The radiation protection group at our research centre wants to stop walking into rooms just to take dose readings. They need a wheeled survey robot with a scissor lift: the operator drives it in by video over Wi-Fi, stops, raises the probe and logs readings at several heights. We'd build three a year. Their own technicians will look after them with ordinary tools.

The lift carries 8 kg in all: a 47 mm round probe, 5 mm of lead round its front 40 mm with a clear view ahead, and their survey meter. The meter is 181 x 85 mm, with a serial output and two M4 threads 51 mm apart in its right side, 24 mm above its base. It goes away for calibration, so it has to come off by hand. The probe's axis must reach any height from 0.7 m to 1.4 m, and going all the way up should take under a minute. People will lean on the thing when it's down, so allow for 200 N on one edge of the platform.

It works indoors on dry floors with 1:12 ramps and 2 mm hollows, and all four wheels should keep their grip. Keep it within 450 mm wide, 950 mm long and 1 m high with the lift down, and under 50 kg so two people can lift it. It has to turn round in a 3 m wide space and do at least 0.25 m/s. Everything else we run is 24 V, so this should be too, and a charge should last 1.5 hours at 100 W. If power or the radio link drops, nothing may roll or sink, even on a ramp, and someone must still be able to push it out by hand.

## Design

## What the rooms ask of it

I size the drives at the 50 kg limit.

- **Ramp, 1:12:** 490 N × 0.083 = 41 N, or 2.1 N m at the axle of a 105 mm wheel.
- **Lift:** 8 kg of payload, about 1.5 kg of platform and half of 10 kg of links act at the top: 14.5 kg, or 142 N.
- **Lean:** 200 N more, all on one side of the lowered scissor.

## Stages, and how the robot turns

The probe's axis sits 94 mm above the top pivots, and the base pivots are 198 mm above the floor. Links open from 12° to 63.6°.

| Option | Result | Verdict |
|---|---|---|
| 4 stages, 300 mm links | probe at 0.54 to 1.37 m | misses 1.4 m |
| 4 stages, 350 mm links | 0.58 to 1.55 m, a fifth less screw force | base and wheelbase grow 50 mm, turning circle 2.8 m |
| 5 stages, 300 mm links | 0.60 to 1.64 m | chosen |
| Skid steering | needs 490 × 0.7 × 0.264 / 0.33 = 274 N a side; the tyres grip with about 172 N | would barely turn |
| Steered front axle, ±30° | turning circle about 2.65 m | chosen |

From the nose, the order is steering with electronics above it, then the lift, then batteries over the driven axle. The chassis is 734 × 240 mm.

## Pulling the scissor open from 12°

Each newton at the top costs 5 × cot 12° = 23.5 N at the slider, so the start needs 142 × 23.5 = 3.3 kN. Closing to 6° would double that to 6.8 kN.

A Tr20 × 4 screw pulls the crosshead rearward, so the screw is in tension. A 10 N m worm gear motor gives 10 × 2π × 0.35 / 0.004 = 5.5 kN. A ball screw would run more easily, but then only the worm would hold the load; this thread locks itself as well. At 60 rpm the full 160 mm stroke takes 40 s.

Two angular contact bearings in the pivot beam take the thrust. At both ends the crosshead lands on hard stops at the screw's height. Posts and stays tie these to the beam, so a stop's thrust doesn't bend the base. Limit switches end the normal travel 2 and 5 mm before the stops, with the probe at 0.65 and 1.62 m.

## Links that survive a lean

The platform's edge overhangs the links, so one side carries 71 + 200 × 206 / 190 = 288 N, and its slider force is 6.8 kN. Beside the centre hole the link sees at most 0.15 × 6770 × sin 12° = 211 N m. With 418 mm³ of section modulus and the axial load, that makes about 610 MPa.

In 6061-T6 aluminium even a doubled thickness would see 305 MPa, and it yields at 276. I take 20 × 8 mm stainless 420, hardened to yield near 1300 MPa. Pivot pins, knee pins and cross rods are hardened and ground too, and run in flanged composite bushes. The crosshead pins see most: 6770 N × 13.5 mm / 98 mm³ = 930 MPa, at a sharp step that must still get a radius.

## Rear corners: drive, brake and spring

Each rear wheel has a 110 rpm, 2.7 N m gear motor with a 2:1 gear train: about 5 N m and 55 rpm, or 0.30 m/s. The ramp needs 2.1 N m from both together.

The motor is too long to end before the centre line, so the right one lies behind its axle and the left one in front. A direct 2:1 pair over the 58.5 mm from motor to axle would bring the wheel gear within 12 mm of the floor. An idler keeps the gear 25 mm clear, and its case 23 mm.

Power-off brakes hold 12 N m at the wheels. A latching lever on each frees it for pushing.

A rigid frame would unload a driven wheel in a 2 mm hollow. So each fork slides on two guide pins under two 7.7 N/mm springs, with 4 mm of droop and 6 mm of bump.

## Steering that gives way

If a front wheel can't roll, turning it takes 123 N × 0.7 × 0.0395 m = 3.4 N m. The worm motor gives 3.5, too close on an assumed grip: the torque has to be measured at full weight, and a stronger motor fitted if this one stalls. A torque limiter slips at 5 N m, or 127 N at the tyre, and two hardened dowels stop the crank at ±30°.

## Probe, lead and meter

A lead cup with 5 mm walls sits in a square aluminium tube, open to the front. The probe slides in from behind through a clamp, up to a collar that sets its depth, so that the lead surrounds its front 44 mm. The meter stands on top, held by two thumb screws.

## Supply and moving cables

Two 12.8 V, 10 Ah batteries in series hold 256 Wh. Nine tenths of that gives 2.3 h at 100 W. The stop button and the controller's watchdog both drop the contactor and the brakes.

The harness runs under a tray between the boxes. The meter's serial cable comes off a spring reel, 1.1 m out with the lift down and 2.1 m at the top. A draw-wire sensor reads the height.

Other bought parts include the bearings, bushes, coupling, drivers, cameras, router and lamp.

## Making three a year

Of the pieces made to my drawings, only the treads and the cast lead cup need a mould; the treads' is a simple two-plate one.

| Pieces | Material | Process | What it asks of the shape |
|---|---|---|---|
| Chassis, apron | mild steel S235, 2 mm | laser, fold | inside radius 2 mm, open corners |
| Boxes, covers, tray, cradle, shield back | aluminium 5052-H32, 1.5 to 4 mm | laser, fold | one blank each |
| Spring plates, shield posts | stainless 304 | laser, fold | square bends |
| Forks, knuckles, side blocks, rails, beam, crosshead, platform | aluminium 6061-T6 | mill | pockets open to the cutter |
| Lift base, axle plate, arms, steering bars, payload plate | aluminium 6061-T6, 8 to 10 mm | laser, drill, ream | flat outlines |
| Links | stainless 420 | laser, harden, grind | bores ground in one jig for equal pitch |
| Axles, pins, cross rods | stainless 420 | turn; cross rods and the pivot, knee, idler and crosshead pins also hardened and ground | round steps |
| Gears; steering crank | steel C45 | turn and hob; mill | room for the hob to run out |
| Gear cases, cable guides | PA12 | powder printing | thin walls, 1.6 mm in the cases and 1.25 mm in the guide tubes |
| Treads | polyurethane | cast on the hub | a groove in the rim keys them |
| Probe clamp, collar, pads | acetal | mill, drill | flat outlines |

## Building and opening it

The rear corners, front axle, lift and shield are built on the bench. Rails, beam, screw support and motor plate are doweled through the lift base while fixed to it, so each returns to its place.

The lift drops into the chassis and is held by six bolts from below. Batteries, boards and boxes follow; probe and meter go in last. For service the probe is taken out, the loop key drawn and the cameras and router unplugged; both boxes then rise over the harness until their other leads can be unplugged.

## Against the brief

| Target | Verdict |
|---|---|
| Probe at 0.7 to 1.4 m | met: 0.65 to 1.62 m between the limit switches |
| Up within a minute | met: 40 s |
| 8 kg | met: 3.3 of 5.5 kN at the hardest point |
| 200 N lean | links at about 610 and crosshead pins at 930 of 1300 MPa, but the peaks at the pins' steps and the links' pressed bores must be worked out before release; pins, rods and screw to be load-tested |
| 450 × 950 × 1000 mm | met: 386 wide, about 825 long and, where the lower limit switch stops the lift, 915 high with the probe cable's loop |
| Under 50 kg | 40 kg estimated; heavy links may bring it near 45; to be weighed |
| Turn in 3 m | met: about 2.65 m |
| 0.25 m/s, 1:12 ramp | met: 0.30 m/s, 10 N m against 2.1 |
| 2 mm hollows | met: 4 mm of droop; 2 mm down, a rear wheel's springs still press with 93 − 31 = 62 N |
| 24 V, 1.5 h at 100 W | met: 2.3 h |
| Holds without power, can be pushed | met: brakes with hand release, 12 N m against 2.1, self-locking lift; that a lost radio link drops the brakes too is to be tested on a ramp |
| Shielding, meter off by hand | met: 5 mm of lead round the front 44 mm, two thumb screws; the 68 mm between the front posts clears the 47 mm probe's view straight ahead |
| Ordinary tools | met for screws and plugs: hex keys, screwdriver, spanners, circlip pliers and a hook spanner; pressed bushes and bearings need a press |
| Video over Wi-Fi, logged readings | cameras, router, height sensor and serial line are drawn; radio reach and logging have yet to be tried |

Of these weak spots I accept the last two; the first two are misses and must be cured:

- **Tipping:** fully raised, a side push at the meter of about 392 N × 0.155 m / 1.75 m = 35 N tips the robot. The controller lets the wheels only creep with the platform above 0.8 m, and nobody should stand near. Motor-driven legs must swing out at both sides before the lift can rise, lock there until it is down again, and still let the robot be pushed out by hand without power; their reach has to be worked out, and their weight and that of the scissor's guarding come out of the 5 kg or so left under the limit. The model below and the verdicts above still leave out legs and guarding, and no robot may be handed over until it has both.
- **No guard:** the scissor is open, and the payload may press on an obstacle with an estimated 350 N. The robot is worked from a distance. Even so, the links must get a bellows, and the payload contact strips above and below that stop and reverse the lift. A camera between the links would see only the bellows, so the one for driving stands on the front box's lid. Room for the folds beside both cameras and the meter's serial cable has to be checked, and the strips' signal needs a way down: the meter takes both cores of the reel's cable.
- **Sag:** play and bending may lower the platform by 15 to 25 mm, to be measured. The front clevises are relieved for it.
- **Open screw:** it suits dry floors only.

design.py (build123d, millimetres) builds the pieces and their assembly, and ends with product, the parts list, where each made piece names the folder of its shop programs. Its other words: bodies: what moves as one, the first standing still; joins: how the copies of a body hold; joints: a tree, each at 0 in the pose drawn; stops: copies that meet at the end of a range; loops: pins that close a linkage; couples: gears, screws, belts and cables; rolls: how it runs on the floor; springs: their two ends; cables: drawn only; order: each copy with the way it comes from, and how far; show: about six seconds of the product at work; along: threaded on before the wire is fixed; carries: the load of its use; yearly: how many are made in a year; spec: the ratings, loads, sizes and flows of such a product; drives: what moves each axis; tools: tool points with their payload; tolerances: datums, sizes and fits that matter, by piece. Part 1 of 5:

FILE: design.py
"""Wheeled radiation survey robot with a five-stage scissor lift. The nose is at x = 0, the robot's left is -y."""

import math

from build123d import *


# ---- Threads and fits
PITCH = {3: 0.5, 4: 0.7, 5: 0.8, 6: 1}  # ISO coarse
CLEAR = {3: 3.4, 4: 4.5, 5: 5.5, 6: 6.6}
COVER_HOLE = 5  # for M4, where two folded pieces meet
CLINCH_HOLE, STANDOFF_HOLE = 5.4, 4.2  # self-clinching M4 nut and M3 standoff
RUN = 0.04  # a journal is so much under its bush
SLIP = 0.02  # a spigot or bearing seat is so much under its bore
TIGHT = 0.03  # a pressed pin is so much over its hole
LEAD = 0.5  # lead-in chamfer
BUSH_LEAD = 0.8  # it also clears the bend under a wrapped bush's flange
GAP = 0.5  # between the flanges at a folded corner
DOWEL_D, DOWEL_L, DOWEL_THREAD_L = 5, 20, 6  # DIN 7979 D: an M3 screw draws it from below, with the lift unbolted from the chassis
TAPPING_PILOT = 2.3  # for a 2.9 tapping screw in nylon

# ---- Chassis
HALF = 120
CHASSIS_L = 734
CHASSIS_T = 2
FLOOR_Z = 143  # underside
FLOOR_TOP = FLOOR_Z + CHASSIS_T
DECK_Z = 180
NOSE_L = 50
APRON_Z = 88
WING_L, WING_NOTCH_Z = 42, 139
APRON_SCREWS = [(y, 151) for y in (-72, 0, 72)]  # y, z
LIP_SCREWS = [(y, 160) for y in (-100, 0, 100)]
LIP_Z = 155.5
SIDE_BLOCK_L, SIDE_BLOCK_T = 166, 22
SIDE_SCREW_X, SIDE_SCREW_Z = 62, 163
FLOOR_PORT = (668, 0)  # wheel motor leads
FLOOR_PORT_D = 20
TAIL_SCREWS, TAIL_Z = [(y, 170) for y in (-60, 60)], 162  # the rear box's wall laps over the chassis
WALL_HOLE_XS, WALL_HOLE_Z = (268, 368, 468), 162

# ---- Covers
COVER_T = 1.5
FRONT_BOX_X, FRONT_BOX_Z, FRONT_SKIRT_Z = 180, 296, 160
BOX_SCREWS = [(75, 168), (160, 168)]  # x, z
REAR_BOX_X, REAR_BOX_Z, REAR_MOUTH_Z = 522, 343, 218
FOOT_W, FOOT_SCREW_X, FOOT_SCREW_Y = 21, 64, 132
DUCT_Z, DUCT_D, TRIM_L = 270, 30, 45  # the harness runs under the tray; both boxes lift off over it
ROUTER_PORT, PLUG_PORT_D, LEAD_PORT_D = (113, 278), 16, 10  # x, z; a network plug passes the larger port
BREAKER_PORT_D = 8  # each of the breaker's leads has a grommet
GROMMETS = {BREAKER_PORT_D: (5, 12), LEAD_PORT_D: (7, 14), PLUG_PORT_D: (12, 21), FLOOR_PORT_D: (15, 25)}  # hole: bore, flange
LIFT_PORT, LIFT_PORT_D = (-110, 222), 12  # y, z: the platform's cable
TUBE_D, TUBE_BORE = 8, 5.5  # the reel keeps that cable straight between two guide tubes, 7 outside the pin heads at every height
FAIRLEAD_TUBE, FAIRLEAD_SCREW_Z = (-11, -3, 30, 42, 82), 11  # heading, start and end of its straight, radius and angle of its bend
REEL_X, REEL_D, REEL_W = 144, 60, 36
REEL_EAR = (-9, 39)  # x, z from its axis
REEL_SCREWS = [(-14, -12), (14, -12), REEL_EAR]  # the lower two
REEL_Z = LIFT_PORT[1] + REEL_D / 2 - 4
TRAY_X0, TRAY_X1, TRAY_HALF, TRAY_SKIRT_Z = 183, 519, 75, 224
TAPE_W, TAPE_L, TAPE_T, TAPE_RUNS = 22, 72, 0.3, {-1: 124, 1: 94}

# ---- Wheels
WHEEL_D, WHEEL_W = 105, 25
AXLE_Z = WHEEL_D / 2
RIM_D, DISH_D, DISH_DEEP, DISH_R, BOSS_D = 93, 80, 7, 3, 44
RIM_HOLES, RIM_HOLE_D, RIM_PCD = 6, 2.5, 86.5
RIM_GROOVE_D, RIM_GROOVE_W = 90, 4  # keys the tread
AXLE_D, AXLE_SHOULDER_D = 12, 16
STUB_IN, STUB_GROOVE_D, STUB_GROOVE_W = 14, 10, 4.2  # a set screw keeps the stub axle in its knuckle
BEARING_D, BEARING_W, BEARING_SUNK = 28, 8, 2  # 6001
BEARING_SEAT_D = BEARING_D - 0.02  # N7
SPACER_L = WHEEL_W - 2 * (BEARING_W + BEARING_SUNK)

# ---- Rear drive and suspension
REAR_X = 656
REAR_WHEEL_Y = 153  # inner face
FORK_Y, FORK_W, FORK_L, FORK_T, FORK_Z = 121, 68, 166, 8, 123
FORK_EDGE, FORK_NOSE_R, FORK_EYE_D = 35, 20, 36
MODULE, PINION_TEETH, IDLER_TEETH, GEAR_TEETH, GEAR_W, BACKLASH = 1.5, 17, 19, 34, 10, 0.1  # the idler keeps the wheel gear small and high
GEAR_Y, GEAR_PCD, GEAR_BORE = 137, 36, 22
PINION_HUB_D, PINION_HUB_L = 20, 7.5
MOTOR_R, MOTOR_ANGLE = 58.5, 43  # from the axle
MOTOR_DX, MOTOR_DZ = MOTOR_R * math.cos(math.radians(MOTOR_ANGLE)), MOTOR_R * math.sin(math.radians(MOTOR_ANGLE))
PINION_CENTRES, GEAR_CENTRES = MODULE * (PINION_TEETH + IDLER_TEETH) / 2, MODULE * (IDLER_TEETH + GEAR_TEETH) / 2
IDLER_ANGLE = MOTOR_ANGLE + math.degrees(math.acos((MOTOR_R ** 2 + GEAR_CENTRES ** 2 - PINION_CENTRES ** 2) / (2 * MOTOR_R * GEAR_CENTRES)))
IDLER_DX, IDLER_DZ = GEAR_CENTRES * math.cos(math.radians(IDLER_ANGLE)), GEAR_CENTRES * math.sin(math.radians(IDLER_ANGLE))
IDLER_SEAT_D = 12
CASE_T, CASE_GAP, CASE_MOTOR_R, CASE_BACK_Z, CASE_BOSS_D = 1.6, 1, 22, 8, 7  # the gears run in grease in a split case
CASE_SCREWS = [(45, 14), (68, 42), (-16, 32), (-6, 52)]  # x, z from the axle
MOTOR_D, MOTOR_GEAR_L, MOTOR_L, MOTOR_BOSS_D, MOTOR_PCD, MOTOR_SHAFT_D = 42, 50, 117, 25, 32, 8
MOTOR_FLANGE_T, SHAFT_FLAT = 3, 3  # the flat, from the axis
BRAKE_L, ENCODER_L, ENCODER_SOCKET_L = 24, 14, 4.5
GUIDE_X, GUIDE_Y, GUIDE_D, GUIDE_BORE = 55, 163, 12, 14
SPRING_PLATE_Z, SPRING_PLATE_T, SPRING_PLATE_L, SPRING_PLATE_W = 154, 3, 160, 40
PLATE_SCREWS = [(-34, 173), (0, 167), (34, 173)]  # x, z
HOUSING_D, HOUSING_H, HOUSING_SPIGOT, HOUSING_TAIL = 23, 22, 18, 8
SEAT_D, SEAT_T = 30, 3
SPRING_D, SPRING_WIRE, SPRING_COILS, SPRING_FREE = 27, 2.5, 3.5, 34  # 7.7 N/mm: a pair carries the corner's sprung 93 N as drawn, and presses with 31 N at full droop
NET_D, NET_T, NET_H, NET_MESHES, NET_ROWS, NET_STRAND = 29, 0.6, 21, 12, 5, 1
SPRING_L = SPRING_PLATE_Z - FORK_Z - SEAT_T
DROOP, BUMP = 4, 6  # suspension travel each way from rest
DROOP_BORE = 19  # the rebound washer sinks into the housing
HOUSING_Z = SPRING_PLATE_Z + SPRING_PLATE_T

# ---- Front axle and steering
FRONT_X = 127
FRONT_WHEEL_Y = 132  # inner face
KINGPIN_Y, KINGPIN_D, KINGPIN_COLLAR_D, CIRCLIP_GROOVE_D = 105, 12, 20, 11.5
AXLE_PLATE_Z, AXLE_PLATE_L, AXLE_PLATE_HALF = 108, 78, 122
PLATE_T = 8  # all aluminium plate
AXLE_WINDOW, AXLE_WINDOW_Y = 50, -46
AXLE_BLOCK_Y, AXLE_BLOCK_W, AXLE_BOLT_X = 87, 16, 28
WEB_T, WEB_HALF, WEB_Z, WEB_WINDOW, WEB_WINDOW_Z, WEB_SCREW_YS = 3, 108, 86.5, (172, 15), 98.5, (-100, 0, 100)
KNUCKLE_L, KNUCKLE_IN, KNUCKLE_OUT, KNUCKLE_Z, KNUCKLE_H = 40, 14, 22, 34, 40
ARM_Z = KNUCKLE_Z + KNUCKLE_H
ARM_SCREWS = [(-13, 14), (13, 14)]
ACKERMANN, TIE_R, DRAG_R, BAR_W = 11, 51, 73, 18
TIE_DX, TIE_DY = TIE_R * math.cos(math.radians(ACKERMANN)), TIE_R * math.sin(math.radians(ACKERMANN))
DRAG_DX, DRAG_DY = DRAG_R * math.cos(math.radians(ACKERMANN)), DRAG_R * math.sin(math.radians(ACKERMANN))
STEER_MOTOR_Y = 25
STEER_BOLTS = [(x, y) for x in (-35, 13) for y in (-15, 15)]  # in the motor's frame
STEER_WINDOW_W, STEER_WINDOW_Y0, STEER_WINDOW_Y1 = 42, -78, 46
STEER_PIN_L = 10
CRANK_Z = ARM_Z + PLATE_T + STEER_PIN_L + 1
CRANK_W, CRANK_BOSS_D = 20, 42
LIMITER_D, LIMITER_L, LIMITER_PILOT_D, LIMITER_PCD = 40, 19, 25, 32  # a torque limiter carries the crank: it lets go at 5 N m, 127 N on a tyre, under the worm's 7
LIMITER_NOSE_D, LIMITER_H, LIMITER_SET_Z = 20, 20, 11.5  # above its flange
STEER, STEER_STOP_R, STEER_STOP_D = 30, 29, 6  # the crank swings between two hardened dowels, which take a blow that trips the limiter
STEER_STOP_SEAT_D = STEER_STOP_D - TIGHT  # they hang from the axle plate, so their seats are reamed under size
STEER_STOP_ANGLES = [180 + ACKERMANN + a * (STEER + math.degrees(math.asin((CRANK_W + STEER_STOP_D) / 2 / STEER_STOP_R))) for a in (-1, 1)]
STEER_STOPS = [(STEER_STOP_R * math.cos(math.radians(a)), STEER_MOTOR_Y + STEER_STOP_R * math.sin(math.radians(a))) for a in STEER_STOP_ANGLES]

# ---- Scissor; still without the guard that it must get, so the robot is worked from a distance
STAGES = 5
LINK_L, LINK_W, LINK_T = 300, 20, 8
LINK_ANGLE = 12
RISE = LINK_L * math.sin(math.radians(LINK_ANGLE))
SPAN = LINK_L * math.cos(math.radians(LINK_ANGLE))
FIXED_X, PIVOT_Z = 506, 198
SLIDER_X, CROSS_X = FIXED_X - SPAN, FIXED_X - SPAN / 2
TOP_Z = PIVOT_Z + STAGES * RISE
INNER_Y = 86  # inner face of the inner links
BUSH_D, BUSH_FLANGE_T = 10, 1
OUTER_Y = INNER_Y + LINK_T + 2 * BUSH_FLANGE_T
STACK_Y = OUTER_Y + LINK_T
PIN_D, PIN_HEAD_D, PIN_HEAD_H, END_PLAY = 8, 15, 4, 0.25
CENTRE_PIN_D, CENTRE_BUSH_D = 10, 12  # the lowest crossing carries 2.7 kN at the start: 34 MPa in its bush
PIN_FLATS = 13  # for a spanner on the platform's pins
ROD_D, ROD_LEVELS = 15, (2, 3, 4)
FORK_PLAY = 0.4  # each side of a link in its clevis
TRAVEL = 160
ROLLER_D, SLOT_W, INNER_ROLLER_BORE = 12, 12.2, 10

# ---- Lift base and drive
BASE_X0, BASE_X1, BASE_TAIL_X, BASE_HALF, BASE_TAIL_HALF = 182, 536, 610, 116, 42
BASE_Z = FLOOR_TOP + PLATE_T
BASE_WINDOWS, BASE_WINDOW_W = [(205, 335), (350, 500)], 124
BASE_WAIST, BASE_WAIST_HALF = (392, 502), 84
BASE_BOLTS = [(x, s * y) for x, y in ((270, 72), (440, 72), (555, 30)) for s in (-1, 1)]
RAIL_X0, RAIL_X1, RAIL_H = 198, 386, 54
SLOT_SPARE = 1.5  # the rollers stay so far off the slots' ends
RAIL_WINDOW, RAIL_WINDOW_Z = (112, 20), 16
RAIL_YS = (INNER_Y + 0.5, STACK_Y + 2.4)  # inner faces
RAIL_SCREW_XS, RAIL_DOWEL_XS = (225, 360), (210, 375)
CROSSHEAD_T, CROSSHEAD_H, CROSSHEAD_HALF, CROSSHEAD_PIN_IN = 32, 44, 85.5, 22
SCREW_D, SCREW_LEAD, PILOT_D, JOURNAL_D, DRIVE_END_D = 20, 4, 10, 15, 12  # Tr20 x 4
SCREW_FLATS, SCREW_FLAT_XS = 15, (466, 478)  # they hold the screw while its locknut is tightened
NUT_D, NUT_FLANGE_D, NUT_FLANGE_T, NUT_PCD = 30, 50, 10, 40
LOW_STOP_X, HIGH_STOP_X = SLIDER_X - CROSSHEAD_T / 2, SLIDER_X + TRAVEL + CROSSHEAD_T / 2  # the crosshead lands on the screw support and on two posts
STAY_Y, STAY_D, STAY_HOLE, STOP_POST_D = 42, 10, 11, 16  # posts and stays lead either stop's thrust to the pivot beam at the screw's height, so the base isn't bent
STUD_L = 25  # M6, between a post and its stay
SUPPORT_T, SUPPORT_HALF, SUPPORT_SCREW_Y, SUPPORT_DOWEL_Y = 12, 76, 30, 66
SUPPORT_X = LOW_STOP_X - SUPPORT_T
SUPPORT_PORT, SUPPORT_PORT_D = (50, 163), 10  # y, z: the limit switches' leads
BEAM_X0, BEAM_X1, BEAM_HALF, BEAM_TOP = 484, 532, 110, 216
BEAM_SLOT_X, BEAM_LUG_TOP, BEAM_RECESS = 518, 207, (26, 58)
BEAM_BOLTS = [(x, s * y) for x, y in ((523, 45), (520, 102.5)) for s in (-1, 1)]
BEAM_DOWEL, BEAM_REBATE_Z = (520, 70), 180
THRUST_D, THRUST_W, THRUST_BOSS_D = 35, 11, 42  # 7202 B
CAP_D, CAP_T, CAP_SPIGOT, CAP_BORE = 54, 5, 2, 29
CAP_SCREWS = [(a * 19.5, b * 11) for a in (-1, 1) for b in (-1, 1)]
THRUST_X = BEAM_X1 - CAP_SPIGOT - 2 * THRUST_W
LOCKNUT_D, LOCKNUT_H = 24, 8.6  # GUK M15 x 1
COUPLING_X, COUPLING_D, COUPLING_L, COUPLING_IN = 542, 40, 55, 22
MOTOR_PLATE_X, MOTOR_PLATE_H, MOTOR_PLATE_SCREW_Y, MOTOR_PLATE_DOWEL_Y = 600, 80, 30, 18
LIFT_MOTOR_PCD, LIFT_MOTOR_LEAN, MOTOR_PILOT_D = 50.8, 15, 22
KEY_W, KEY_L, KEY_DEEP = 4, 20, 2.5  # DIN 6885 A, in the screw's end and the motor's shaft: 69 MPa on the flank at 10 N m
KEY_FLOOR = DRIVE_END_D / 2 - KEY_DEEP
KEY_TOP = KEY_FLOOR + KEY_W
KEY_XS = (COUPLING_X + KEY_L / 2, COUPLING_X + COUPLING_L - KEY_L / 2)
POST_XS = (SUPPORT_X + SUPPORT_T / 2, 490)
POSTS = [(x, s * 66) for x in POST_XS for s in (-1, 1)]
CLIPS = {25: (12, 1.4, 5.3, 20.5, 26.5), 4: (10, 1.2, 4.4, 10, 15)}  # P-clips: width, band, hole, from the cable to the hole and to the end
LOOM_POSTS, LOOM_POST_H = [(x, CLIPS[25][3]) for x in POST_XS], 40
LIMIT_XS, LIMIT_Y = (SLIDER_X - 3, SLIDER_X + TRAVEL), 72  # the edge of the target's 10 mm head trips them 2 and 5 before the stops
LIMIT_H, LIMIT_EAR, LIMIT_SET = 15, 18, 3  # 2 under that head; their slots set them 1.5 each way, so never past a stop
LIMIT_SCREWS = [(x + LIMIT_EAR, LIMIT_Y + a * 4) for x in LIMIT_XS for a in (-1, 1)]

# ---- Platform and payload
PLATFORM_X0, PLATFORM_X1, PLATFORM_HALF, PLATFORM_H, PLATFORM_T = 191, 521, 111, 30, 7
PLATFORM_PIN = 19  # below the top
PLATFORM_Z = TOP_Z + PLATFORM_PIN
CLEVIS_Y, FRONT_CLEVIS_X, REAR_CLEVIS_X, TOP_SLOT_X0, TOP_SLOT_X1 = 79, 404, 490, 202, 399
RELIEF_L, RELIEF_PLAY, RELIEF_R = 40, 1.5, 5  # behind the front clevis' outer face: the top outer link rises into it as the lowered scissor sags
WINDOW_X, WINDOW_PITCH, WINDOW_L, WINDOW_W, WINDOWS = 229, 54, 36, 148, 5
LEAD_CLIP_X, LEAD_CLIP_Y = WINDOW_X + WINDOW_PITCH / 2, 58  # their screws: on top at the left, underneath at the right
LEAD_GUIDE_X, LEAD_GUIDE_TUBE, LEAD_GUIDE_SCREW = 272, (-55, -14, 3, 18, 90), (7, 9)  # on the platform's left edge
SPARE_PLUG = (265, 122, 474)  # hangs beside the right stack
PAYLOAD_X0, PAYLOAD_X1, PAYLOAD_HALF, PAYLOAD_T = 277, 452, 63, 10
PAYLOAD_SCREWS = [(x, s * 56) for x in (WINDOW_X + WINDOW_PITCH * 1.5, WINDOW_X + WINDOW_PITCH * 3.5) for s in (-1, 1)]
PAYLOAD_Z = PLATFORM_Z + PAYLOAD_T
SHIELD_X, SHIELD_L, SHIELD_W, SHIELD_T, PAD_T, PAD_W = 310, 119, 120, 3, 5, 22
SHIELD_Z = PAYLOAD_Z + PAD_T
PROBE_Z = SHIELD_Z + SHIELD_W / 2
SHIELD_SCREWS = [(x, s * 46) for x in (PAD_W / 2, SHIELD_L - PAD_W / 2) for s in (-1, 1)]
METER_SCREW_XS, ACCESS_D, PAYLOAD_WINDOW = (35, 86), 9, (72, 96)
BRACKET_L, BRACKET_T, BRACKET_H, BRACKET_SCREW_Z = 70, 12, 32, 24  # two thumb screws hold the meter from its right side
LINER_T = 5
POST_W, POST_T, POST_FOOT, POST_Y = 25, 3, 22, 46.5
POST_SCREWS = [(-16, -6), (-16, 6)]
BACK_T, BACK_FOOT, BACK_FOOT_HALF, BACK_SCREW = 4, 23, 56, (17, 47)
CLAMP_W, CLAMP_T, CLAMP_SCREW, CLAMP_EAR_Z, CLAMP_EAR_W = 70, 16, 26, 31, 28
PROBE_D, PROBE_X0, PROBE_X1 = 47, 385, 568
PROBE_BORE, PROBE_LEAD, COLLAR_D, COLLAR_T = 47.3, 1.5, 62, 10  # the collar stays on the probe and sets its depth
METER_X, METER_L, METER_W, METER_H, METER_R, LID_H = 363, 178, 82, 100, 12, 13
METER_Z = SHIELD_Z + SHIELD_W
LID_Z = METER_H + LID_H  # above the meter's foot
BEZEL_X, BEZEL_L = -60, 54
CARD_Y, CARD_W, CARD_H, CARD_T = -14, 40, 25, 0.4  # stuck to the bezel's back
BUMPER_L, BUMPER_H, BUMPER_T, BUMPER_Z = 22, 18, 2, 30  # on the casing's right side, from the probe's axis up
BRACKET_Y = (METER_W + BRACKET_T) / 2
DATA_PORT, USB_PORT = (47, 62), (12, 62)  # x, z on the meter's right side

# ---- Fittings
ROUTER_X, ROUTER_L, ROUTER_H, ROUTER_T, ROUTER_FOOT = 126, 152, 112, 21, 2.5
CRADLE_T, CRADLE_Z, CRADLE_H, STRAP_Z, STRAP_W = 2, 137, 75, 190, 15
CRADLE_Y = HALF + COVER_T
CRADLE_DEEP = ROUTER_FOOT + ROUTER_T + GAP
ROUTER_Y = -(CRADLE_Y + CRADLE_T + ROUTER_FOOT + ROUTER_T / 2)
ROUTER_TOP = CRADLE_Z + CRADLE_T + ROUTER_H
ANTENNA_XS, ANTENNA_H = (-62, 46), 180
POWER_PORT_X, WAN_PORT_X, LAN_PORT_XS = -41, -25, (-8, 18, 33)
LAMP_X, LAMP_Z, LAMP_L, LAMP_H, LAMP_BOLT_Z, LAMP_PORT = -15, 209, 138, 38, 214, (40, 198)
LAMP_LEDS, LED_PITCH = 6, 19.5
LAMP_RIM, LAMP_BACK, LAMP_FIN_X, LAMP_PIVOT_X = 10, 24, 40, 46  # from its face
BREAKER, BREAKER_SCREW_X, BREAKER_X0, BREAKER_X1 = (114, 90), 10, -30, 18
BREAKER_PORTS, BREAKER_LEAD_Z = [(-23, 0), (30, 2)], 14  # one lead leaves its underside, the other its rear end
CAMERA_X, CAMERA_Y, CAMERA_D, CAMERA_H, CAMERA_PORT = 113, 0, 96, 119, (113, -66)  # on the front box's lid, where no bellows hides its view
DRAW_WIRE, DRAW_WIRE_HOLE, ANCHOR_L = (443, -31), 7, 30
SENSOR_W, SENSOR_H, SENSOR_Y, SENSOR_SCREW_X = 42, 60, -5, 15  # the draw-wire sensor hangs under the tray
TRIPOD_D, TRIPOD_PITCH, TRIPOD_CLEAR = 6.35, 1.27, 7  # 1/4-20 UNC, under both cameras
BLANK_AT, BLANK_D = (505, 6), 16
REAR_CAMERA_X, REAR_CAMERA_PORT = 558, (538, 50)
STOP_X, STOP_Z, STOP_TERMINAL_X = 660, 305, 14  # on the rear box's right side, where the fork stands out 30 further
JACK_AT = (-30, 155)  # on the chassis' rear wall
CUTOFF_AT, CUTOFF_FACE, CUTOFF_IN, CUTOFF_PITCH = (548, 163), (16, 8.4), 7, 25  # x, z on the chassis' right wall: an XT60 socket whose loop key is the battery's disconnect
HOOD_SOCKET_AT = [(105, 270), (580, 305)]  # x, z inside the right wall of each box: its breaker or stop button unplugs there
HOOD_PLUG_L, HOOD_PLUG_W, HOOD_PLUG_T, HOOD_PLUG_IN, HOOD_PITCH = 25, 16, 8, 8, 24

# ---- Electrics
BATTERY_X, BATTERY_Y, BATTERY_L, BATTERY_W, BATTERY_H = 636, 80, 151, 65, 94
HOLD_T, HOLD_W, HOLD_FOOT, HOLD_LUG, FOAM_T, FOAM_GAP = 1.5, 20, 16, 16, 6, 4  # the strap squeezes its foam by a third
HOLD_SCREW_X = BATTERY_L / 2 + 12
BOARD_X, BOARD_L, BOARD_W, BOARD_T, BOARD_HOLES, STANDOFF_H = 115, 114, 94, 1.6, (104, 84), 20
BOARD_CORNER_R = 3
BOARD_Z = FLOOR_Z + STANDOFF_H
DRIVER_Y, DRIVER_L, DRIVER_W, DRIVER_HOLES = 81, 86, 62, (78, 54)
CONVERTER, CONTACTOR, FUSE, LOGIC_FUSE, EAR_PITCH = (29, -74), (29, 74), (700, 0), (29, 0), 56
BOARD_POSTS = [(BOARD_X + a * l / 2, y + b * w / 2) for y, (l, w) in ((0, BOARD_HOLES), (-DRIVER_Y, DRIVER_HOLES), (DRIVER_Y, DRIVER_HOLES)) for a in (-1, 1) for b in (-1, 1)]
SOCKETS = {"supply": (-50, -28), "stop": (-50, -13), "contactor": (-50, 2), "lamp": (-50, 22), "brakes": (-35, 41), "wheel driver": (-14, 41), "low limit": (4, 41), "high limit": (16, 41), "steering": (28, 41),
           "height": (40, 41), "left encoder": (50, -22), "lift encoder": (50, 0), "right encoder": (50, 22), "lift driver": (-32, -41), "network": (0, -34), "meter": (36, -41)}  # on the controller
EAR_SCREWS = [(x, y + s * EAR_PITCH / 2) for x, y in (CONVERTER, CONTACTOR, FUSE, LOGIC_FUSE) for s in (-1, 1)]
HOLD_SCREWS = [(BATTERY_X + a * HOLD_SCREW_X, s * BATTERY_Y) for s in (-1, 1) for a in (-1, 1)]
AXLE_BOLTS = [(a * AXLE_BOLT_X, s * AXLE_BLOCK_Y) for s in (-1, 1) for a in (-1, 1)]

X, Y, Z = Vector(1, 0, 0), Vector(0, 1, 0), Vector(0, 0, 1)
SIDES = (-1, 1)  # left, right
CUT = Mode.SUBTRACT


# ---------------------------------------------------------------- features
def at(point, way=Z, x=None):
    """The place at a point whose z runs along way."""
    return Plane(origin=point, x_dir=x, z_dir=way).location


def block(x0, x1, y0, y1, z0, z1, mode=Mode.ADD):
    with Locations(((x0 + x1) / 2, (y0 + y1) / 2, (z0 + z1) / 2)):
        Box(abs(x1 - x0), abs(y1 - y0), abs(z1 - z0), mode=mode)


def rod(d, z0, z1, mode=Mode.ADD):
    with Locations((0, 0, (z0 + z1) / 2)):
        Cylinder(d / 2, abs(z1 - z0), mode=mode)


def taper(d0, d1, z0, z1, mode=Mode.ADD):
    with Locations((0, 0, (z0 + z1) / 2)):
        Cone(d0 / 2, d1 / 2, z1 - z0, mode=mode)


def hole(d, depth, lead=0):
    """A hole down from each current place, with its lead-in."""
    rod(d, -depth, 0, CUT)
    if lead:
        taper(d, d + 2 * lead, -lead, 0, CUT)


def tapped(d, depth):
    """A blind thread; its tap drill goes three pitches deeper."""
    rod(d, -depth, 0, CUT)
    rod(d - PITCH[d], -depth - 3 * PITCH[d], 0, CUT)


def countersunk(d, depth):
    """For an ISO 10642 screw."""
    hole(CLEAR[d], depth, (2.25 * d - CLEAR[d]) / 2)


def dowel_hole():
    """In a piece that stands on the lift base."""
    hole(DOWEL_D, DOWEL_L - PLATE_T + 3, 0.3)


def flat_bore(mouth, depth):
    """A broached bore for a motor's shaft, down from the given place; its flat faces +x."""
    with BuildSketch(mouth) as section:
        Circle(MOTOR_SHAFT_D / 2)
        split(bisect_by=Plane.YZ.offset(SHAFT_FLAT), keep=Keep.BOTTOM)
    extrude(section.sketch, amount=-depth, mode=CUT)
    with Locations(mouth):
        hole(2 * SHAFT_FLAT, 2, MOTOR_SHAFT_D / 2 + LEAD - SHAFT_FLAT)


def bend(start, end, out, up, t):
    """A square bend of inside radius t. start and end lie on the outer face where the flat stops; the sheet runs along out and turns to up."""
    a, b = Vector(start), Vector(end)
    revolve(Face(Wire.make_polygon([a, b, b + up * t, a + up * t])), Axis(a + up * 2 * t, out.cross(up)), 90)


def rims(part, *heights):
    """The largest round edge at each height."""
    rounds = part.edges().filter_by(GeomType.CIRCLE)
    return [max((e for e in rounds if abs(e.arc_center.Z - z) < 1e-4), key=lambda e: e.radius) for z in heights]


def ring(pcd, count, start=45):
    return [(pcd / 2 * math.cos(math.radians(start + 360 * k / count)), pcd / 2 * math.sin(math.radians(start + 360 * k / count))) for k in range(count)]


def gear_outline(teeth):
    """Involute teeth of 20 degrees, the first on +x."""
    pitch = MODULE * teeth / 2
    base, tip, root = pitch * math.cos(math.radians(20)), pitch + MODULE, pitch - 1.25 * MODULE

    def half(r):
        a = math.acos(min(base / r, 1))
        return (math.pi * MODULE - BACKLASH) / (4 * pitch) + math.tan(math.radians(20)) - math.radians(20) - math.tan(a) + a

    foot = root + 0.35 * MODULE
    steps = [(root, half(foot) + 0.3 * MODULE / root), (root + 0.11 * MODULE, half(foot) + 0.09 * MODULE / root)] + [(r, half(r)) for r in (foot, (foot + pitch) / 2, pitch, (pitch + tip) / 2, tip)]
    tooth = [(r, -a) for r, a in steps] + [(tip, 0)] + steps[::-1] + [(root, math.pi / teeth)]
    points = [Vector(r * math.cos(a + k * math.tau / teeth), r * math.sin(a + k * math.tau / teeth)) for k in range(teeth) for r, a in tooth]
    return Face(Wire([Edge.make_three_point_arc(points[i], points[i + 1], points[(i + 2) % len(points)]) for i in range(0, len(points), 2)]))


# ---------------------------------------------------------------- chassis and covers
CLINCH_NUTS = [at((2 * CHASSIS_T, y, z), X) for y, z in LIP_SCREWS] + [at((CHASSIS_L - CHASSIS_T, y, z), -X) for y, z in TAIL_SCREWS]
CLINCH_NUTS += [at((x, s * (HALF - CHASSIS_T), z), -Y * s) for s in SIDES for x, z in BOX_SCREWS] + [at((x, y, FLOOR_Z), -Z) for x, y in EAR_SCREWS + HOLD_SCREWS]

CUTOFF = at((CUTOFF_AT[0], HALF, CUTOFF_AT[1]), Y, X)
CUTOFF_HOLES = [(a * CUTOFF_PITCH / 2, 0) for a in SIDES]
CUTOFF_SCREWS = [CUTOFF * at((x, y, -CHASSIS_T), -Z) for x, y in CUTOFF_HOLES]
HOOD_SOCKETS = [at((x, y, z), -Y, X) for (x, z), y in zip(HOOD_SOCKET_AT, (HALF, HALF - COVER_T))]  # front, rear
HOOD_HOLES = [(HOOD_PLUG_L / 2, s * HOOD_PITCH / 2) for s in SIDES]
HOOD_SCREWS = [place * at((x, y, -COVER_T), -Z) for place in HOOD_SOCKETS for x, y in HOOD_HOLES]


def make_chassis():
    t, k = CHASSIS_T, 2 * CHASSIS_T
    front, inner = t + k, HALF - k
    with BuildPart() as chassis:
        block(front, CHASSIS_L - k, -inner, inner, FLOOR_Z, FLOOR_TOP)
        for s in SIDES:  # side walls; the floor is set back beside the apron's wings
            bend((NOSE_L + GAP, s * inner, FLOOR_Z), (CHASSIS_L - k, s * inner, FLOOR_Z), Y * s, Z, t)
            block(NOSE_L + GAP, CHASSIS_L, s * (HALF - t), s * HALF, FLOOR_Z + k, DECK_Z)
            block(0, NOSE_L + GAP, s * (inner - k), s * HALF, FLOOR_Z, FLOOR_TOP, CUT)
        bend((front, k - inner, FLOOR_Z), (front, inner - k, FLOOR_Z), -X, Z, t)
        block(t, k, k - inner, inner - k, FLOOR_Z + k, DECK_Z)
        bend((CHASSIS_L - k, -inner, FLOOR_Z), (CHASSIS_L - k, inner, FLOOR_Z), X, Z, t)
        block(CHASSIS_L - t, CHASSIS_L, t + GAP - HALF, HALF - t - GAP, FLOOR_Z + k, DECK_Z)
        with BuildSketch(Plane.XY.offset(FLOOR_Z)):
            with Locations((FRONT_X, (STEER_WINDOW_Y0 + STEER_WINDOW_Y1) / 2)):
                RectangleRounded(STEER_WINDOW_W, STEER_WINDOW_Y1 - STEER_WINDOW_Y0, 4)  # steering motor
            for x0, x1 in BASE_WINDOWS:  # the lead screw is greased through them
                with Locations(((x0 + x1) / 2, 0)):
                    RectangleRounded(x1 - x0, BASE_WINDOW_W, 10)
            with Locations(FLOOR_PORT):
                Circle(FLOOR_PORT_D / 2)
            with Locations(*BASE_BOLTS, *[(FRONT_X + x, y) for x, y in AXLE_BOLTS]):
                Circle(CLEAR[6] / 2)
            with Locations(*BOARD_POSTS):
                Circle(STANDOFF_HOLE / 2)
        extrude(amount=t, mode=CUT)
        with Locations(*CLINCH_NUTS):
            hole(CLINCH_HOLE, t)
        with Locations(*[at((t, y, z), -X) for y, z in APRON_SCREWS]):
            hole(CLEAR[4], t)
        with Locations(at((CHASSIS_L, *JACK_AT), X)):
            hole(8.2, t)
        with BuildSketch(CUTOFF) as window:
            RectangleRounded(CUTOFF_FACE[0] + GAP, CUTOFF_FACE[1] + GAP, 1)
        extrude(window.sketch, amount=-t, mode=CUT)
        with Locations(*CUTOFF_SCREWS):
            hole(CLEAR[3], t)
        with Locations(*[at((REAR_X + a * SIDE_SCREW_X, s * HALF, SIDE_SCREW_Z), Y * s) for a in SIDES for s in SIDES]):
            hole(CLEAR[6], t)
        with Locations(*[at((x, s * HALF, WALL_HOLE_Z), Y * s) for x in WALL_HOLE_XS for s in SIDES]):
            hole(4, t)
    return chassis.part


def make_apron():
    t, k = CHASSIS_T, 2 * CHASSIS_T
    top = DECK_Z - 2  # clear of the nose cover's bend
    with BuildPart() as apron:
        block(0, t, k - HALF, HALF - k, APRON_Z, top)
        for s in SIDES:
            bend((0, s * (HALF - k), APRON_Z), (0, s * (HALF - k), top), Y * s, X, t)
            with BuildSketch(Plane.XZ.offset(-s * (HALF - t / 2))) as wing:
                Polygon((k, APRON_Z), (WING_L, APRON_Z), (WING_L, WING_NOTCH_Z), (NOSE_L, WING_NOTCH_Z), (NOSE_L, DECK_Z), (k, DECK_Z), align=None)
                fillet([v for v in wing.vertices() if abs(v.X - WING_L) < 1e-6], 4)
            extrude(amount=t / 2, both=True)
        with Locations(*[at((0, y, z), -X) for y, z in APRON_SCREWS + LIP_SCREWS]):
            hole(COVER_HOLE, t)
    return apron.part


def make_side_block():
    high = DECK_Z - FLOOR_Z
    with BuildPart() as side:
        block(-SIDE_BLOCK_L / 2, SIDE_BLOCK_L / 2, 0, SIDE_BLOCK_T, 0, high)
        fillet(side.edges().filter_by(Axis.Z).group_by(Axis.Y)[-1], 3)
        with Locations(*[at((a * SIDE_SCREW_X, 0, SIDE_SCREW_Z - FLOOR_Z), -Y) for a in SIDES], *[at((x, SIDE_BLOCK_T, z - FLOOR_Z), Y) for x, z in PLATE_SCREWS]):
            tapped(6, 13)
        with Locations(*[(a * FOOT_SCREW_X, FOOT_SCREW_Y - HALF, high) for a in SIDES]):
            tapped(4, 9)
    return side.part


def make_nose_cover():
    t = COVER_T
    with BuildPart() as cover:
        block(t, NOSE_L - GAP, -HALF, HALF, DECK_Z, DECK_Z + t)
        bend((t, -HALF, DECK_Z + t), (t, HALF, DECK_Z + t), -X, -Z, t)
        block(-t, 0, -HALF, HALF, LIP_Z, DECK_Z - t)
        with Locations(*[at((-t, y, z), -X) for y, z in LIP_SCREWS]):
            hole(COVER_HOLE, t)
    return cover.part


def hood(x0, x1, half, top, front_z, rear_z, side_z):
    """A lid with four walls folded down to the given heights; the side walls close the corners."""
    t, k = COVER_T, 2 * COVER_T
    block(x0 + k, x1 - k, k - half, half - k, top - t, top)
    for s in SIDES:
        bend((x0 + k, s * (half - k), top), (x1 - k, s * (half - k), top), Y * s, -Z, t)
        block(x0, x1, s * (half - t), s * half, side_z, top - k)
    for x, s, low in ((x0, -1, front_z), (x1, 1, rear_z)):
        bend((x - s * k, k - half, top), (x - s * k, half - k, top), X * s, -Z, t)
        block(x, x - s * t, t + GAP - half, half - t - GAP, low, top - k)


def duct_slot(x):
    """Open at the bottom, through the wall at x."""
    with BuildSketch(Plane.YZ.offset(x)) as slot:
        with Locations((0, (DUCT_Z + DECK_Z) / 2)):
            SlotCenterToCenter(DUCT_Z - DECK_Z, DUCT_D, rotation=90)
    extrude(slot.sketch, amount=COVER_T, both=True, mode=CUT)


FAIRLEAD_SCREWS = [at((FRONT_BOX_X - COVER_T, LIFT_PORT[0], LIFT_PORT[1] + a * FAIRLEAD_SCREW_Z), -X) for a in SIDES]
BREAKER_GROMMETS = [Pos(BREAKER[0] + x, BREAKER[1] + y, FRONT_BOX_Z) for x, y in BREAKER_PORTS]


def make_front_box():
    t, half = COVER_T, HALF + COVER_T
    with BuildPart() as box:
        hood(NOSE_L, FRONT_BOX_X, half, FRONT_BOX_Z, DECK_Z, DECK_Z, FRONT_SKIRT_Z)
        with Locations(*[at((x, s * half, z), Y * s) for x, z in BOX_SCREWS for s in SIDES]):
            hole(COVER_HOLE, t)
        with Locations(*BREAKER_GROMMETS):
            hole(BREAKER_PORT_D, t)
        with Locations(at((NOSE_L, *LAMP_PORT), -X)):
            hole(LEAD_PORT_D, t)
        with Locations(at((FRONT_BOX_X, *LIFT_PORT), X)):
            hole(LIFT_PORT_D, t)
        with Locations(*FAIRLEAD_SCREWS, *HOOD_SCREWS[:2]):
            hole(CLEAR[3], t)
        with Locations(*[at((REEL_X + x, -half, REEL_Z + z), -Y) for x, z in REEL_SCREWS], *[(BREAKER[0] + a * BREAKER_SCREW_X, BREAKER[1], FRONT_BOX_Z) for a in SIDES]):
            hole(CLEAR[4], t)
        with Locations(at((NOSE_L, 0, LAMP_BOLT_Z), -X)):
            hole(CLEAR[6], t)
        with Locations((CAMERA_X, CAMERA_Y, FRONT_BOX_Z)):
            hole(TRIPOD_CLEAR, t)
        with Locations(at((ROUTER_PORT[0], -half, ROUTER_PORT[1]), -Y), (*CAMERA_PORT, FRONT_BOX_Z)):
            hole(PLUG_PORT_D, t)
        duct_slot(FRONT_BOX_X)
    return box.part


def make_rear_box():
    t, k = COVER_T, 2 * COVER_T
    x0, x1 = REAR_X - SIDE_BLOCK_L / 2, CHASSIS_L + t
    with BuildPart() as box:
        hood(REAR_BOX_X, x1, HALF, REAR_BOX_Z, REAR_MOUTH_Z, TAIL_Z, DECK_Z)
        for s in SIDES:  # feet, each with a relief at its front end
            block(x0 - 2, x1, s * (HALF - t), s * HALF, DECK_Z, DECK_Z + k, CUT)
            block(x0 - 2, x0, s * (HALF - t), s * HALF, DECK_Z, DECK_Z + k + t, CUT)
            bend((x0, s * (HALF - t), DECK_Z + k), (x1, s * (HALF - t), DECK_Z + k), -Z, Y * s, t)
            block(x0, x1, s * (HALF + t), s * (HALF + FOOT_W), DECK_Z, DECK_Z + t)
        with Locations(*[(REAR_X + a * FOOT_SCREW_X, s * FOOT_SCREW_Y, DECK_Z + t) for a in SIDES for s in SIDES], *[at((x1, y, z), X) for y, z in TAIL_SCREWS]):
            hole(COVER_HOLE, t)
        with Locations((REAR_CAMERA_X, 0, REAR_BOX_Z)):
            hole(TRIPOD_CLEAR, t)
        with Locations((*REAR_CAMERA_PORT, REAR_BOX_Z)):
            hole(PLUG_PORT_D, t)
        duct_slot(REAR_BOX_X)
        with Locations(at((STOP_X, HALF, STOP_Z), Y)):
            hole(22.3, t)  # IEC 60947-5-1 panel hole
        with Locations(*HOOD_SCREWS[2:]):
            hole(CLEAR[3], t)
    return box.part


SENSOR_SCREWS = [(a * SENSOR_SCREW_X, SENSOR_Y) for a in SIDES]


def make_tray():
    t, k = COVER_T, 2 * COVER_T
    top = FRONT_BOX_Z + t
    with BuildPart() as tray:
        block(TRAY_X0, TRAY_X1, k - TRAY_HALF, TRAY_HALF - k, FRONT_BOX_Z, top)
        for s in SIDES:
            bend((TRAY_X0, s * (TRAY_HALF - k), top), (TRAY_X1, s * (TRAY_HALF - k), top), Y * s, -Z, t)
            block(TRAY_X0, TRAY_X1, s * (TRAY_HALF - t), s * TRAY_HALF, TRAY_SKIRT_Z, top - k)
        with Locations(*[(x, y, top) for x, y in POSTS]):
            hole(COVER_HOLE, t)
        with Locations((*DRAW_WIRE, top)):
            hole(DRAW_WIRE_HOLE, t)
            with Locations(*SENSOR_SCREWS):
                hole(CLEAR[4], t)
        with Locations((*BLANK_AT, top)):
            hole(BLANK_D, t)
    return tray.part


def make_cradle_back():
    """Origin on the front box's side, under the middle of the shelf; -y is outward."""
    t, half = CRADLE_T, ROUTER_L / 2 + 4
    with BuildPart() as back:
        block(-half, half, -t, 0, 2 * t, CRADLE_H)
        bend((-half + 12, 0, 2 * t), (half - 12, 0, 2 * t), -Z, -Y, t)
        block(-half + 12, half - 12, -2 * t, -CRADLE_DEEP + 5, 0, t)
        with Locations(*[at((x - ROUTER_X, 0, z - CRADLE_Z), Y) for x, z in BOX_SCREWS]):
            hole(COVER_HOLE, t)
    return back.part


def make_cradle_strap():
    t, half = CRADLE_T, ROUTER_L / 2 + 1.5 + CRADLE_T
    out = -CRADLE_DEEP - t
    with BuildPart() as strap:
        block(2 * t - half, half - 2 * t, out, out + t, 0, STRAP_W)
        for a in SIDES:
            bend((a * (half - 2 * t), out, 0), (a * (half - 2 * t), out, STRAP_W), X * a, Y, t)
            block(a * (half - t), a * half, out + 2 * t, 0, 0, STRAP_W)
    return strap.part


def make_battery_strap():
    t, k = HOLD_T, 2 * HOLD_T
    half, top, side = BATTERY_L / 2 + GAP + t, BATTERY_H + FOAM_GAP + t, BATTERY_W / 2 + GAP + t
    with BuildPart() as strap:
        block(k - half, half - k, -HOLD_W / 2, HOLD_W / 2, top - t, top)
        block(-HOLD_W / 2, HOLD_W / 2, k - side, side - k, top - t, top)
        for a in SIDES:
            bend((a * (half - k), -HOLD_W / 2, top), (a * (half - k), HOLD_W / 2, top), X * a, -Z, t)
            block(a * (half - t), a * half, -HOLD_W / 2, HOLD_W / 2, k, top - k)
            bend((a * (half - t), -HOLD_W / 2, k), (a * (half - t), HOLD_W / 2, k), -Z, X * a, t)
            block(a * (half + t), a * (half + HOLD_FOOT), -HOLD_W / 2, HOLD_W / 2, 0, t)
            bend((-HOLD_W / 2, a * (side - k), top), (HOLD_W / 2, a * (side - k), top), Y * a, -Z, t)
            block(-HOLD_W / 2, HOLD_W / 2, a * (side - t), a * side, top - HOLD_LUG, top - k)
        with Locations(*[(a * HOLD_SCREW_X, 0, t) for a in SIDES]):
            hole(COVER_HOLE, t)
    return strap.part

# ---------------------------------------------------------------- wheels
def rim(mode=Mode.ADD):
    """The hub's outside, with the groove that the tread is moulded into."""
    rod(RIM_GROOVE_D, 0, WHEEL_W, mode)
    for z in (0, (WHEEL_W + RIM_GROOVE_W) / 2):
        rod(RIM_D, z, z + (WHEEL_W - RIM_GROOVE_W) / 2, mode)


def make_hub():
    with BuildPart() as hub:
        rim()
        with Locations(at((0, 0, 0), -Z), (0, 0, WHEEL_W)):
            hole(BEARING_SEAT_D, BEARING_W + BEARING_SUNK, LEAD)
        rod(BEARING_D - 4, 0, WHEEL_W, CUT)
        with BuildSketch(Plane.XY, Plane.XY.offset(WHEEL_W - DISH_DEEP)):
            Circle(DISH_D / 2)
            Circle(BOSS_D / 2, mode=CUT)
        extrude(amount=DISH_DEEP, mode=CUT)
        fillet([e for e in hub.edges(Select.LAST).filter_by(GeomType.CIRCLE) if 1 < e.arc_center.Z < WHEEL_W - 1], DISH_R)
        with Locations(*[(x, y, WHEEL_W) for x, y in ring(RIM_PCD, RIM_HOLES, 10)]):
            hole(RIM_HOLE_D, 5)
        with Locations(*[at((x, y, 0), -Z) for x, y in ring(GEAR_PCD, 4)]):
            tapped(4, 11)  # for the wheel gear
    return hub.part


def make_tread():
    with BuildPart() as tread:
        rod(WHEEL_D, 0, WHEEL_W)
        fillet(rims(tread, 0, WHEEL_W), 4)
        rim(CUT)
    return tread.part


def make_bearing_spacer():
    with BuildPart() as spacer:
        rod(AXLE_SHOULDER_D, 0, SPACER_L)
        rod(AXLE_D + 0.2, 0, SPACER_L, CUT)
    return spacer.part


def make_rear_axle():
    """z = 0 at the inner bearing's shoulder."""
    tail = FORK_Y - REAR_WHEEL_Y - BEARING_SUNK
    tip = FORK_Y + FORK_W - 0.5 - REAR_WHEEL_Y - BEARING_SUNK
    with BuildPart() as axle:
        rod(AXLE_SHOULDER_D - SLIP, tail, 0)
        rod(AXLE_D - SLIP, 0, tip)
        chamfer(rims(axle, tail, tip), LEAD)
        with Locations((0, 0, tip)):
            tapped(5, 12)
    return axle.part


def make_stub_axle():
    """z = 0 at the inner bearing's shoulder."""
    collar = KINGPIN_Y + KNUCKLE_OUT - FRONT_WHEEL_Y - BEARING_SUNK
    tail, tip, groove = collar - STUB_IN, WHEEL_W - 2 * BEARING_SUNK - 0.2, collar - STUB_IN / 2
    with BuildPart() as axle:
        rod(AXLE_D + TIGHT, tail, groove - STUB_GROOVE_W / 2)
        rod(STUB_GROOVE_D, tail, collar)
        rod(AXLE_D + TIGHT, groove + STUB_GROOVE_W / 2, collar)
        rod(AXLE_SHOULDER_D, collar, 0)
        rod(AXLE_D - SLIP, 0, tip)
        chamfer(rims(axle, tail, tip), LEAD)
        with Locations((0, 0, tip)):
            tapped(5, 12)
    return axle.part


# ---------------------------------------------------------------- rear drive and suspension
def make_fork():
    """Origin on the axle, in the inner cheek's outer face."""
    top = FORK_Z - AXLE_Z
    edge = top - FORK_EDGE
    slant = math.atan2(edge, FORK_L / 2) - math.acos(FORK_NOSE_R / math.hypot(edge, FORK_L / 2))
    nose = (FORK_NOSE_R * math.cos(slant), FORK_NOSE_R * math.sin(slant))
    with BuildPart() as fork:
        with BuildSketch(Plane.XZ):
            with BuildLine():
                Polyline(nose, (FORK_L / 2, edge), (FORK_L / 2, top), (-FORK_L / 2, top), (-FORK_L / 2, edge), (-nose[0], nose[1]))
                ThreePointArc((-nose[0], nose[1]), (0, -FORK_NOSE_R), nose)
            make_face()
        extrude(amount=FORK_W, dir=Y)
        block(-FORK_L, FORK_L, FORK_T, FORK_W - FORK_T, -FORK_NOSE_R, top - FORK_T, CUT)
        with Locations(at((0, 0, 0), -Y)):
            hole(AXLE_SHOULDER_D, FORK_T, LEAD)
        with Locations(at((0, FORK_W, 0), Y)):
            hole(AXLE_D, FORK_T)
        with Locations(at((MOTOR_DX, FORK_W, MOTOR_DZ), Y)):
            hole(FORK_EYE_D, FORK_T, LEAD)  # the motor's screws are driven through it
        with Locations(at((MOTOR_DX, 0, MOTOR_DZ), -Y, X)):
            hole(MOTOR_BOSS_D + 0.1, FORK_T, 0.3)
            with Locations(*ring(MOTOR_PCD, 4)):
                hole(CLEAR[4], FORK_T)
        with Locations(at((IDLER_DX, 0, IDLER_DZ), -Y)):
            hole(IDLER_SEAT_D, FORK_T, LEAD)
        with Locations(*[at((x, 0, z), -Y) for x, z in CASE_SCREWS]):
            hole(CLEAR[3], FORK_T)
        with Locations(*[(a * GUIDE_X, GUIDE_Y - FORK_Y, top) for a in SIDES]):
            hole(GUIDE_D, FORK_T, LEAD)
    return fork.part


PINION_BORE = at((0, 0, -PINION_HUB_L), -Z, X)


def make_pinion():
    with BuildPart() as pinion:
        extrude(gear_outline(PINION_TEETH), GEAR_W, dir=Z)
        rod(PINION_HUB_D, -PINION_HUB_L, 0)
        flat_bore(PINION_BORE, PINION_HUB_L + GEAR_W)
        with Locations(at((PINION_HUB_D / 2, 0, -PINION_HUB_L / 2), X)):
            hole(4, PINION_HUB_D / 2)
    return pinion.part


def make_idler():
    with BuildPart() as idler:
        extrude(gear_outline(IDLER_TEETH), GEAR_W, dir=Z)
        with Locations((0, 0, GEAR_W)):
            hole(BUSH_D, GEAR_W, LEAD)
    return idler.part


def make_idler_pin(stock=0):
    """z = 0 in the inner cheek's outer face. stock: what is left for grinding."""
    shoulder, tip = GEAR_Y - FORK_Y - END_PLAY, GEAR_Y - FORK_Y + GEAR_W + LEAD
    with BuildPart() as pin:
        rod(IDLER_SEAT_D + TIGHT + 2 * stock, 0, shoulder)
        rod(PIN_D - RUN + 2 * stock, shoulder, tip)
        chamfer(rims(pin, 0, shoulder, tip), LEAD + stock)
    return pin.part


def make_case_half(keep):
    """Origin on the axle, in the inner cheek's inner face. Each half slides in along x, between the cheek and the wheel."""
    deep, gear_r, corner_r = GEAR_Y + GEAR_W + CASE_GAP - FORK_Y - FORK_T, MODULE * (GEAR_TEETH + 2) / 2 + CASE_GAP + CASE_T, 8
    floor = Plane.XZ.offset(-CASE_T)
    with BuildPart() as case:
        for wall, mode in ((0, Mode.ADD), (CASE_T, CUT)):
            with BuildSketch(Plane.XZ) as outline:
                for x, z, r in ((0, 0, gear_r), (MOTOR_DX, MOTOR_DZ, CASE_MOTOR_R), (-4, MOTOR_DZ + CASE_MOTOR_R - corner_r, corner_r)):
                    with Locations((x, z)):
                        Circle(r - wall)
                make_hull()
            extrude(outline.sketch, amount=deep + CASE_T - wall, dir=Y, mode=mode)
        with BuildSketch(floor) as back:  # closes what the cheek leaves open
            add(outline.sketch_local)
            split(bisect_by=Plane.XZ.offset(-CASE_BACK_Z))
        extrude(back.sketch, amount=CASE_T, dir=-Y)
        with Locations(*[at((x, 0, z), -Y) for x, z in CASE_SCREWS]):
            rod(CASE_BOSS_D, -deep - CASE_T, 0)
            hole(TAPPING_PILOT, deep + CASE_T)
        with Locations(at((0, 0, 0), Y)):
            rod(AXLE_SHOULDER_D + CASE_GAP, 0, CASE_T, CUT)
            rod(BOSS_D + CASE_GAP, deep, deep + CASE_T, CUT)
        split(bisect_by=Plane.YZ, keep=keep)
    return case.part


def make_gear_case():
    return make_case_half(Keep.TOP)


def make_gear_cover():
    return make_case_half(Keep.BOTTOM)


def make_wheel_gear():
    face = REAR_WHEEL_Y - GEAR_Y
    with BuildPart() as gear:
        extrude(gear_outline(GEAR_TEETH), GEAR_W, dir=Z)
        rod(BOSS_D, GEAR_W, face)
        rod(BEARING_SEAT_D - SLIP, face, face + BEARING_SUNK - 0.2)
        chamfer(rims(gear, face + BEARING_SUNK - 0.2), LEAD)
        rod(GEAR_BORE, 0, face + BEARING_SUNK, CUT)
        with Locations(*[(x, y, face) for x, y in ring(GEAR_PCD, 4)]):
            hole(CLEAR[4], face)
    return gear.part


def make_spring_plate():
    """Origin on the side block's outer face, level with the plate's underside."""
    t, half = SPRING_PLATE_T, SPRING_PLATE_L / 2
    with BuildPart() as plate:
        block(-half, half, 2 * t, SPRING_PLATE_W, 0, t)
        fillet(plate.edges().filter_by(Axis.Z).group_by(Axis.Y)[-1], 2)
        bend((-half, 2 * t, 0), (half, 2 * t, 0), -Y, Z, t)
        block(-half, half, 0, t, 2 * t, DECK_Z - 1 - SPRING_PLATE_Z)
        with Locations(*[at((x, 0, z - SPRING_PLATE_Z), -Y) for x, z in PLATE_SCREWS]):
            hole(CLEAR[6], t)
        with Locations(*[(a * GUIDE_X, GUIDE_Y - HALF - SIDE_BLOCK_T, t) for a in SIDES]):
            hole(HOUSING_SPIGOT, t, 0.3)
    return plate.part


def make_guide_housing():
    with BuildPart() as housing:
        rod(HOUSING_D, 0, HOUSING_H)
        rod(HOUSING_SPIGOT - SLIP, -HOUSING_TAIL, 0)
        chamfer(rims(housing, -HOUSING_TAIL, HOUSING_H), LEAD)
        rod(DROOP_BORE, HOUSING_H - DROOP, HOUSING_H, CUT)
        with Locations((0, 0, HOUSING_H - DROOP)):
            hole(GUIDE_BORE, HOUSING_H + HOUSING_TAIL, LEAD)
    return housing.part


def make_guide_pin():
    """z = 0 on the fork's top."""
    tail, top = 0.5 - FORK_T, HOUSING_Z + HOUSING_H - FORK_Z
    with BuildPart() as pin:
        rod(GUIDE_D - SLIP, tail, 0)
        rod(SEAT_D, 0, SEAT_T)
        rod(SPRING_D - 2 * SPRING_WIRE - 0.5, SEAT_T, 2 * SEAT_T)  # centres the spring
        rod(HOUSING_SPIGOT - 1, SEAT_T, HOUSING_Z - HOUSING_TAIL - BUMP - FORK_Z)  # bump stop
        rod(GUIDE_D - RUN, SEAT_T, top)
        chamfer(rims(pin, tail, top), LEAD)
        with Locations((0, 0, top), at((0, 0, tail), -Z)):
            tapped(6, 12)
    return pin.part


def make_spring():
    with BuildPart() as spring:
        rod(SPRING_D, 0, SPRING_L)
        rod(SPRING_D - 2 * SPRING_WIRE, 0, SPRING_L, CUT)
    return spring.part


def make_spring_net():
    """A sleeve of diamond mesh, short enough to stand free at full bump."""
    pitch = NET_H / (NET_ROWS + 1)
    wide, high = math.pi * (NET_D - 2 * NET_T) / NET_MESHES / 2 - NET_STRAND, pitch - NET_STRAND
    with BuildPart() as net:
        rod(NET_D, 0, NET_H)
        rod(NET_D - 2 * NET_T, 0, NET_H, CUT)
        with BuildSketch(*[Rot(0, 0, 360 * (k + row / 2) / NET_MESHES) * at((NET_D / 2, 0, (row + 1) * pitch), X, Y) for row in range(NET_ROWS) for k in range(NET_MESHES)]):
            Polygon((wide, 0), (0, high), (-wide, 0), (0, -high), align=None)
        extrude(amount=-2 * NET_T, mode=CUT)
    return net.part


# ---------------------------------------------------------------- front axle and steering
def make_axle_plate():
    with BuildPart() as plate:
        with BuildSketch():
            RectangleRounded(AXLE_PLATE_L, 2 * AXLE_PLATE_HALF, 2)
            with Locations(*[(0, s * KINGPIN_Y) for s in SIDES]):
                Circle(KINGPIN_D / 2, mode=CUT)
            with Locations(*AXLE_BOLTS):
                Circle(6 / 2, mode=CUT)
            with Locations((0, AXLE_WINDOW_Y)):
                RectangleRounded(AXLE_WINDOW, AXLE_WINDOW, 8, mode=CUT)
            with Locations(*STEER_STOPS):
                Circle(STEER_STOP_SEAT_D / 2, mode=CUT)
            with Locations((0, STEER_MOTOR_Y)):
                Circle(LIMITER_NOSE_D / 2 + 1, mode=CUT)
                with Locations(*[(y, x) for x, y in STEER_BOLTS]):
                    Circle(CLEAR[4] / 2, mode=CUT)
        extrude(amount=PLATE_T)
        with Locations(*[at((-AXLE_PLATE_L / 2, y, PLATE_T / 2), -X) for y in WEB_SCREW_YS]):
            tapped(4, 9)
    return plate.part


def make_axle_web():
    """Stiffens the axle plate; the steering crank swings in its window. y is up from the floor."""
    with BuildPart() as web:
        with BuildSketch():
            with Locations((0, (WEB_Z + FLOOR_Z) / 2)):
                RectangleRounded(2 * WEB_HALF, FLOOR_Z - WEB_Z, 3)
            with Locations((0, WEB_WINDOW_Z)):
                RectangleRounded(*WEB_WINDOW, 6, mode=CUT)
            with Locations(*[(y, AXLE_PLATE_Z + PLATE_T / 2) for y in WEB_SCREW_YS]):
                Circle(CLEAR[4] / 2, mode=CUT)
        extrude(amount=WEB_T)
    return web.part


def make_axle_block():
    high = FLOOR_Z - AXLE_PLATE_Z - PLATE_T
    with BuildPart() as spacer:
        with BuildSketch():
            RectangleRounded(AXLE_PLATE_L, AXLE_BLOCK_W, 2)
            with GridLocations(2 * AXLE_BOLT_X, 0, 2, 1):
                Circle(CLEAR[6] / 2, mode=CUT)
        extrude(amount=high)
    return spacer.part


def make_kingpin():
    """z = 0 under the axle plate."""
    collar, groove = ARM_Z + BUSH_FLANGE_T - AXLE_PLATE_Z, KNUCKLE_Z - BUSH_FLANGE_T - 0.1 - AXLE_PLATE_Z
    tip, top = groove - 4, PLATE_T - 0.5
    with BuildPart() as pin:
        rod(KINGPIN_D - SLIP, 0, top)
        rod(KINGPIN_COLLAR_D, collar, 0)
        rod(KINGPIN_D - RUN, groove, collar)
        rod(CIRCLIP_GROOVE_D, groove - 1.1, groove)  # DIN 471 groove
        rod(KINGPIN_D - RUN, tip, groove - 1.1)
        chamfer(rims(pin, tip, top), LEAD)
        with Locations((0, 0, top)):
            tapped(6, 12)
    return pin.part
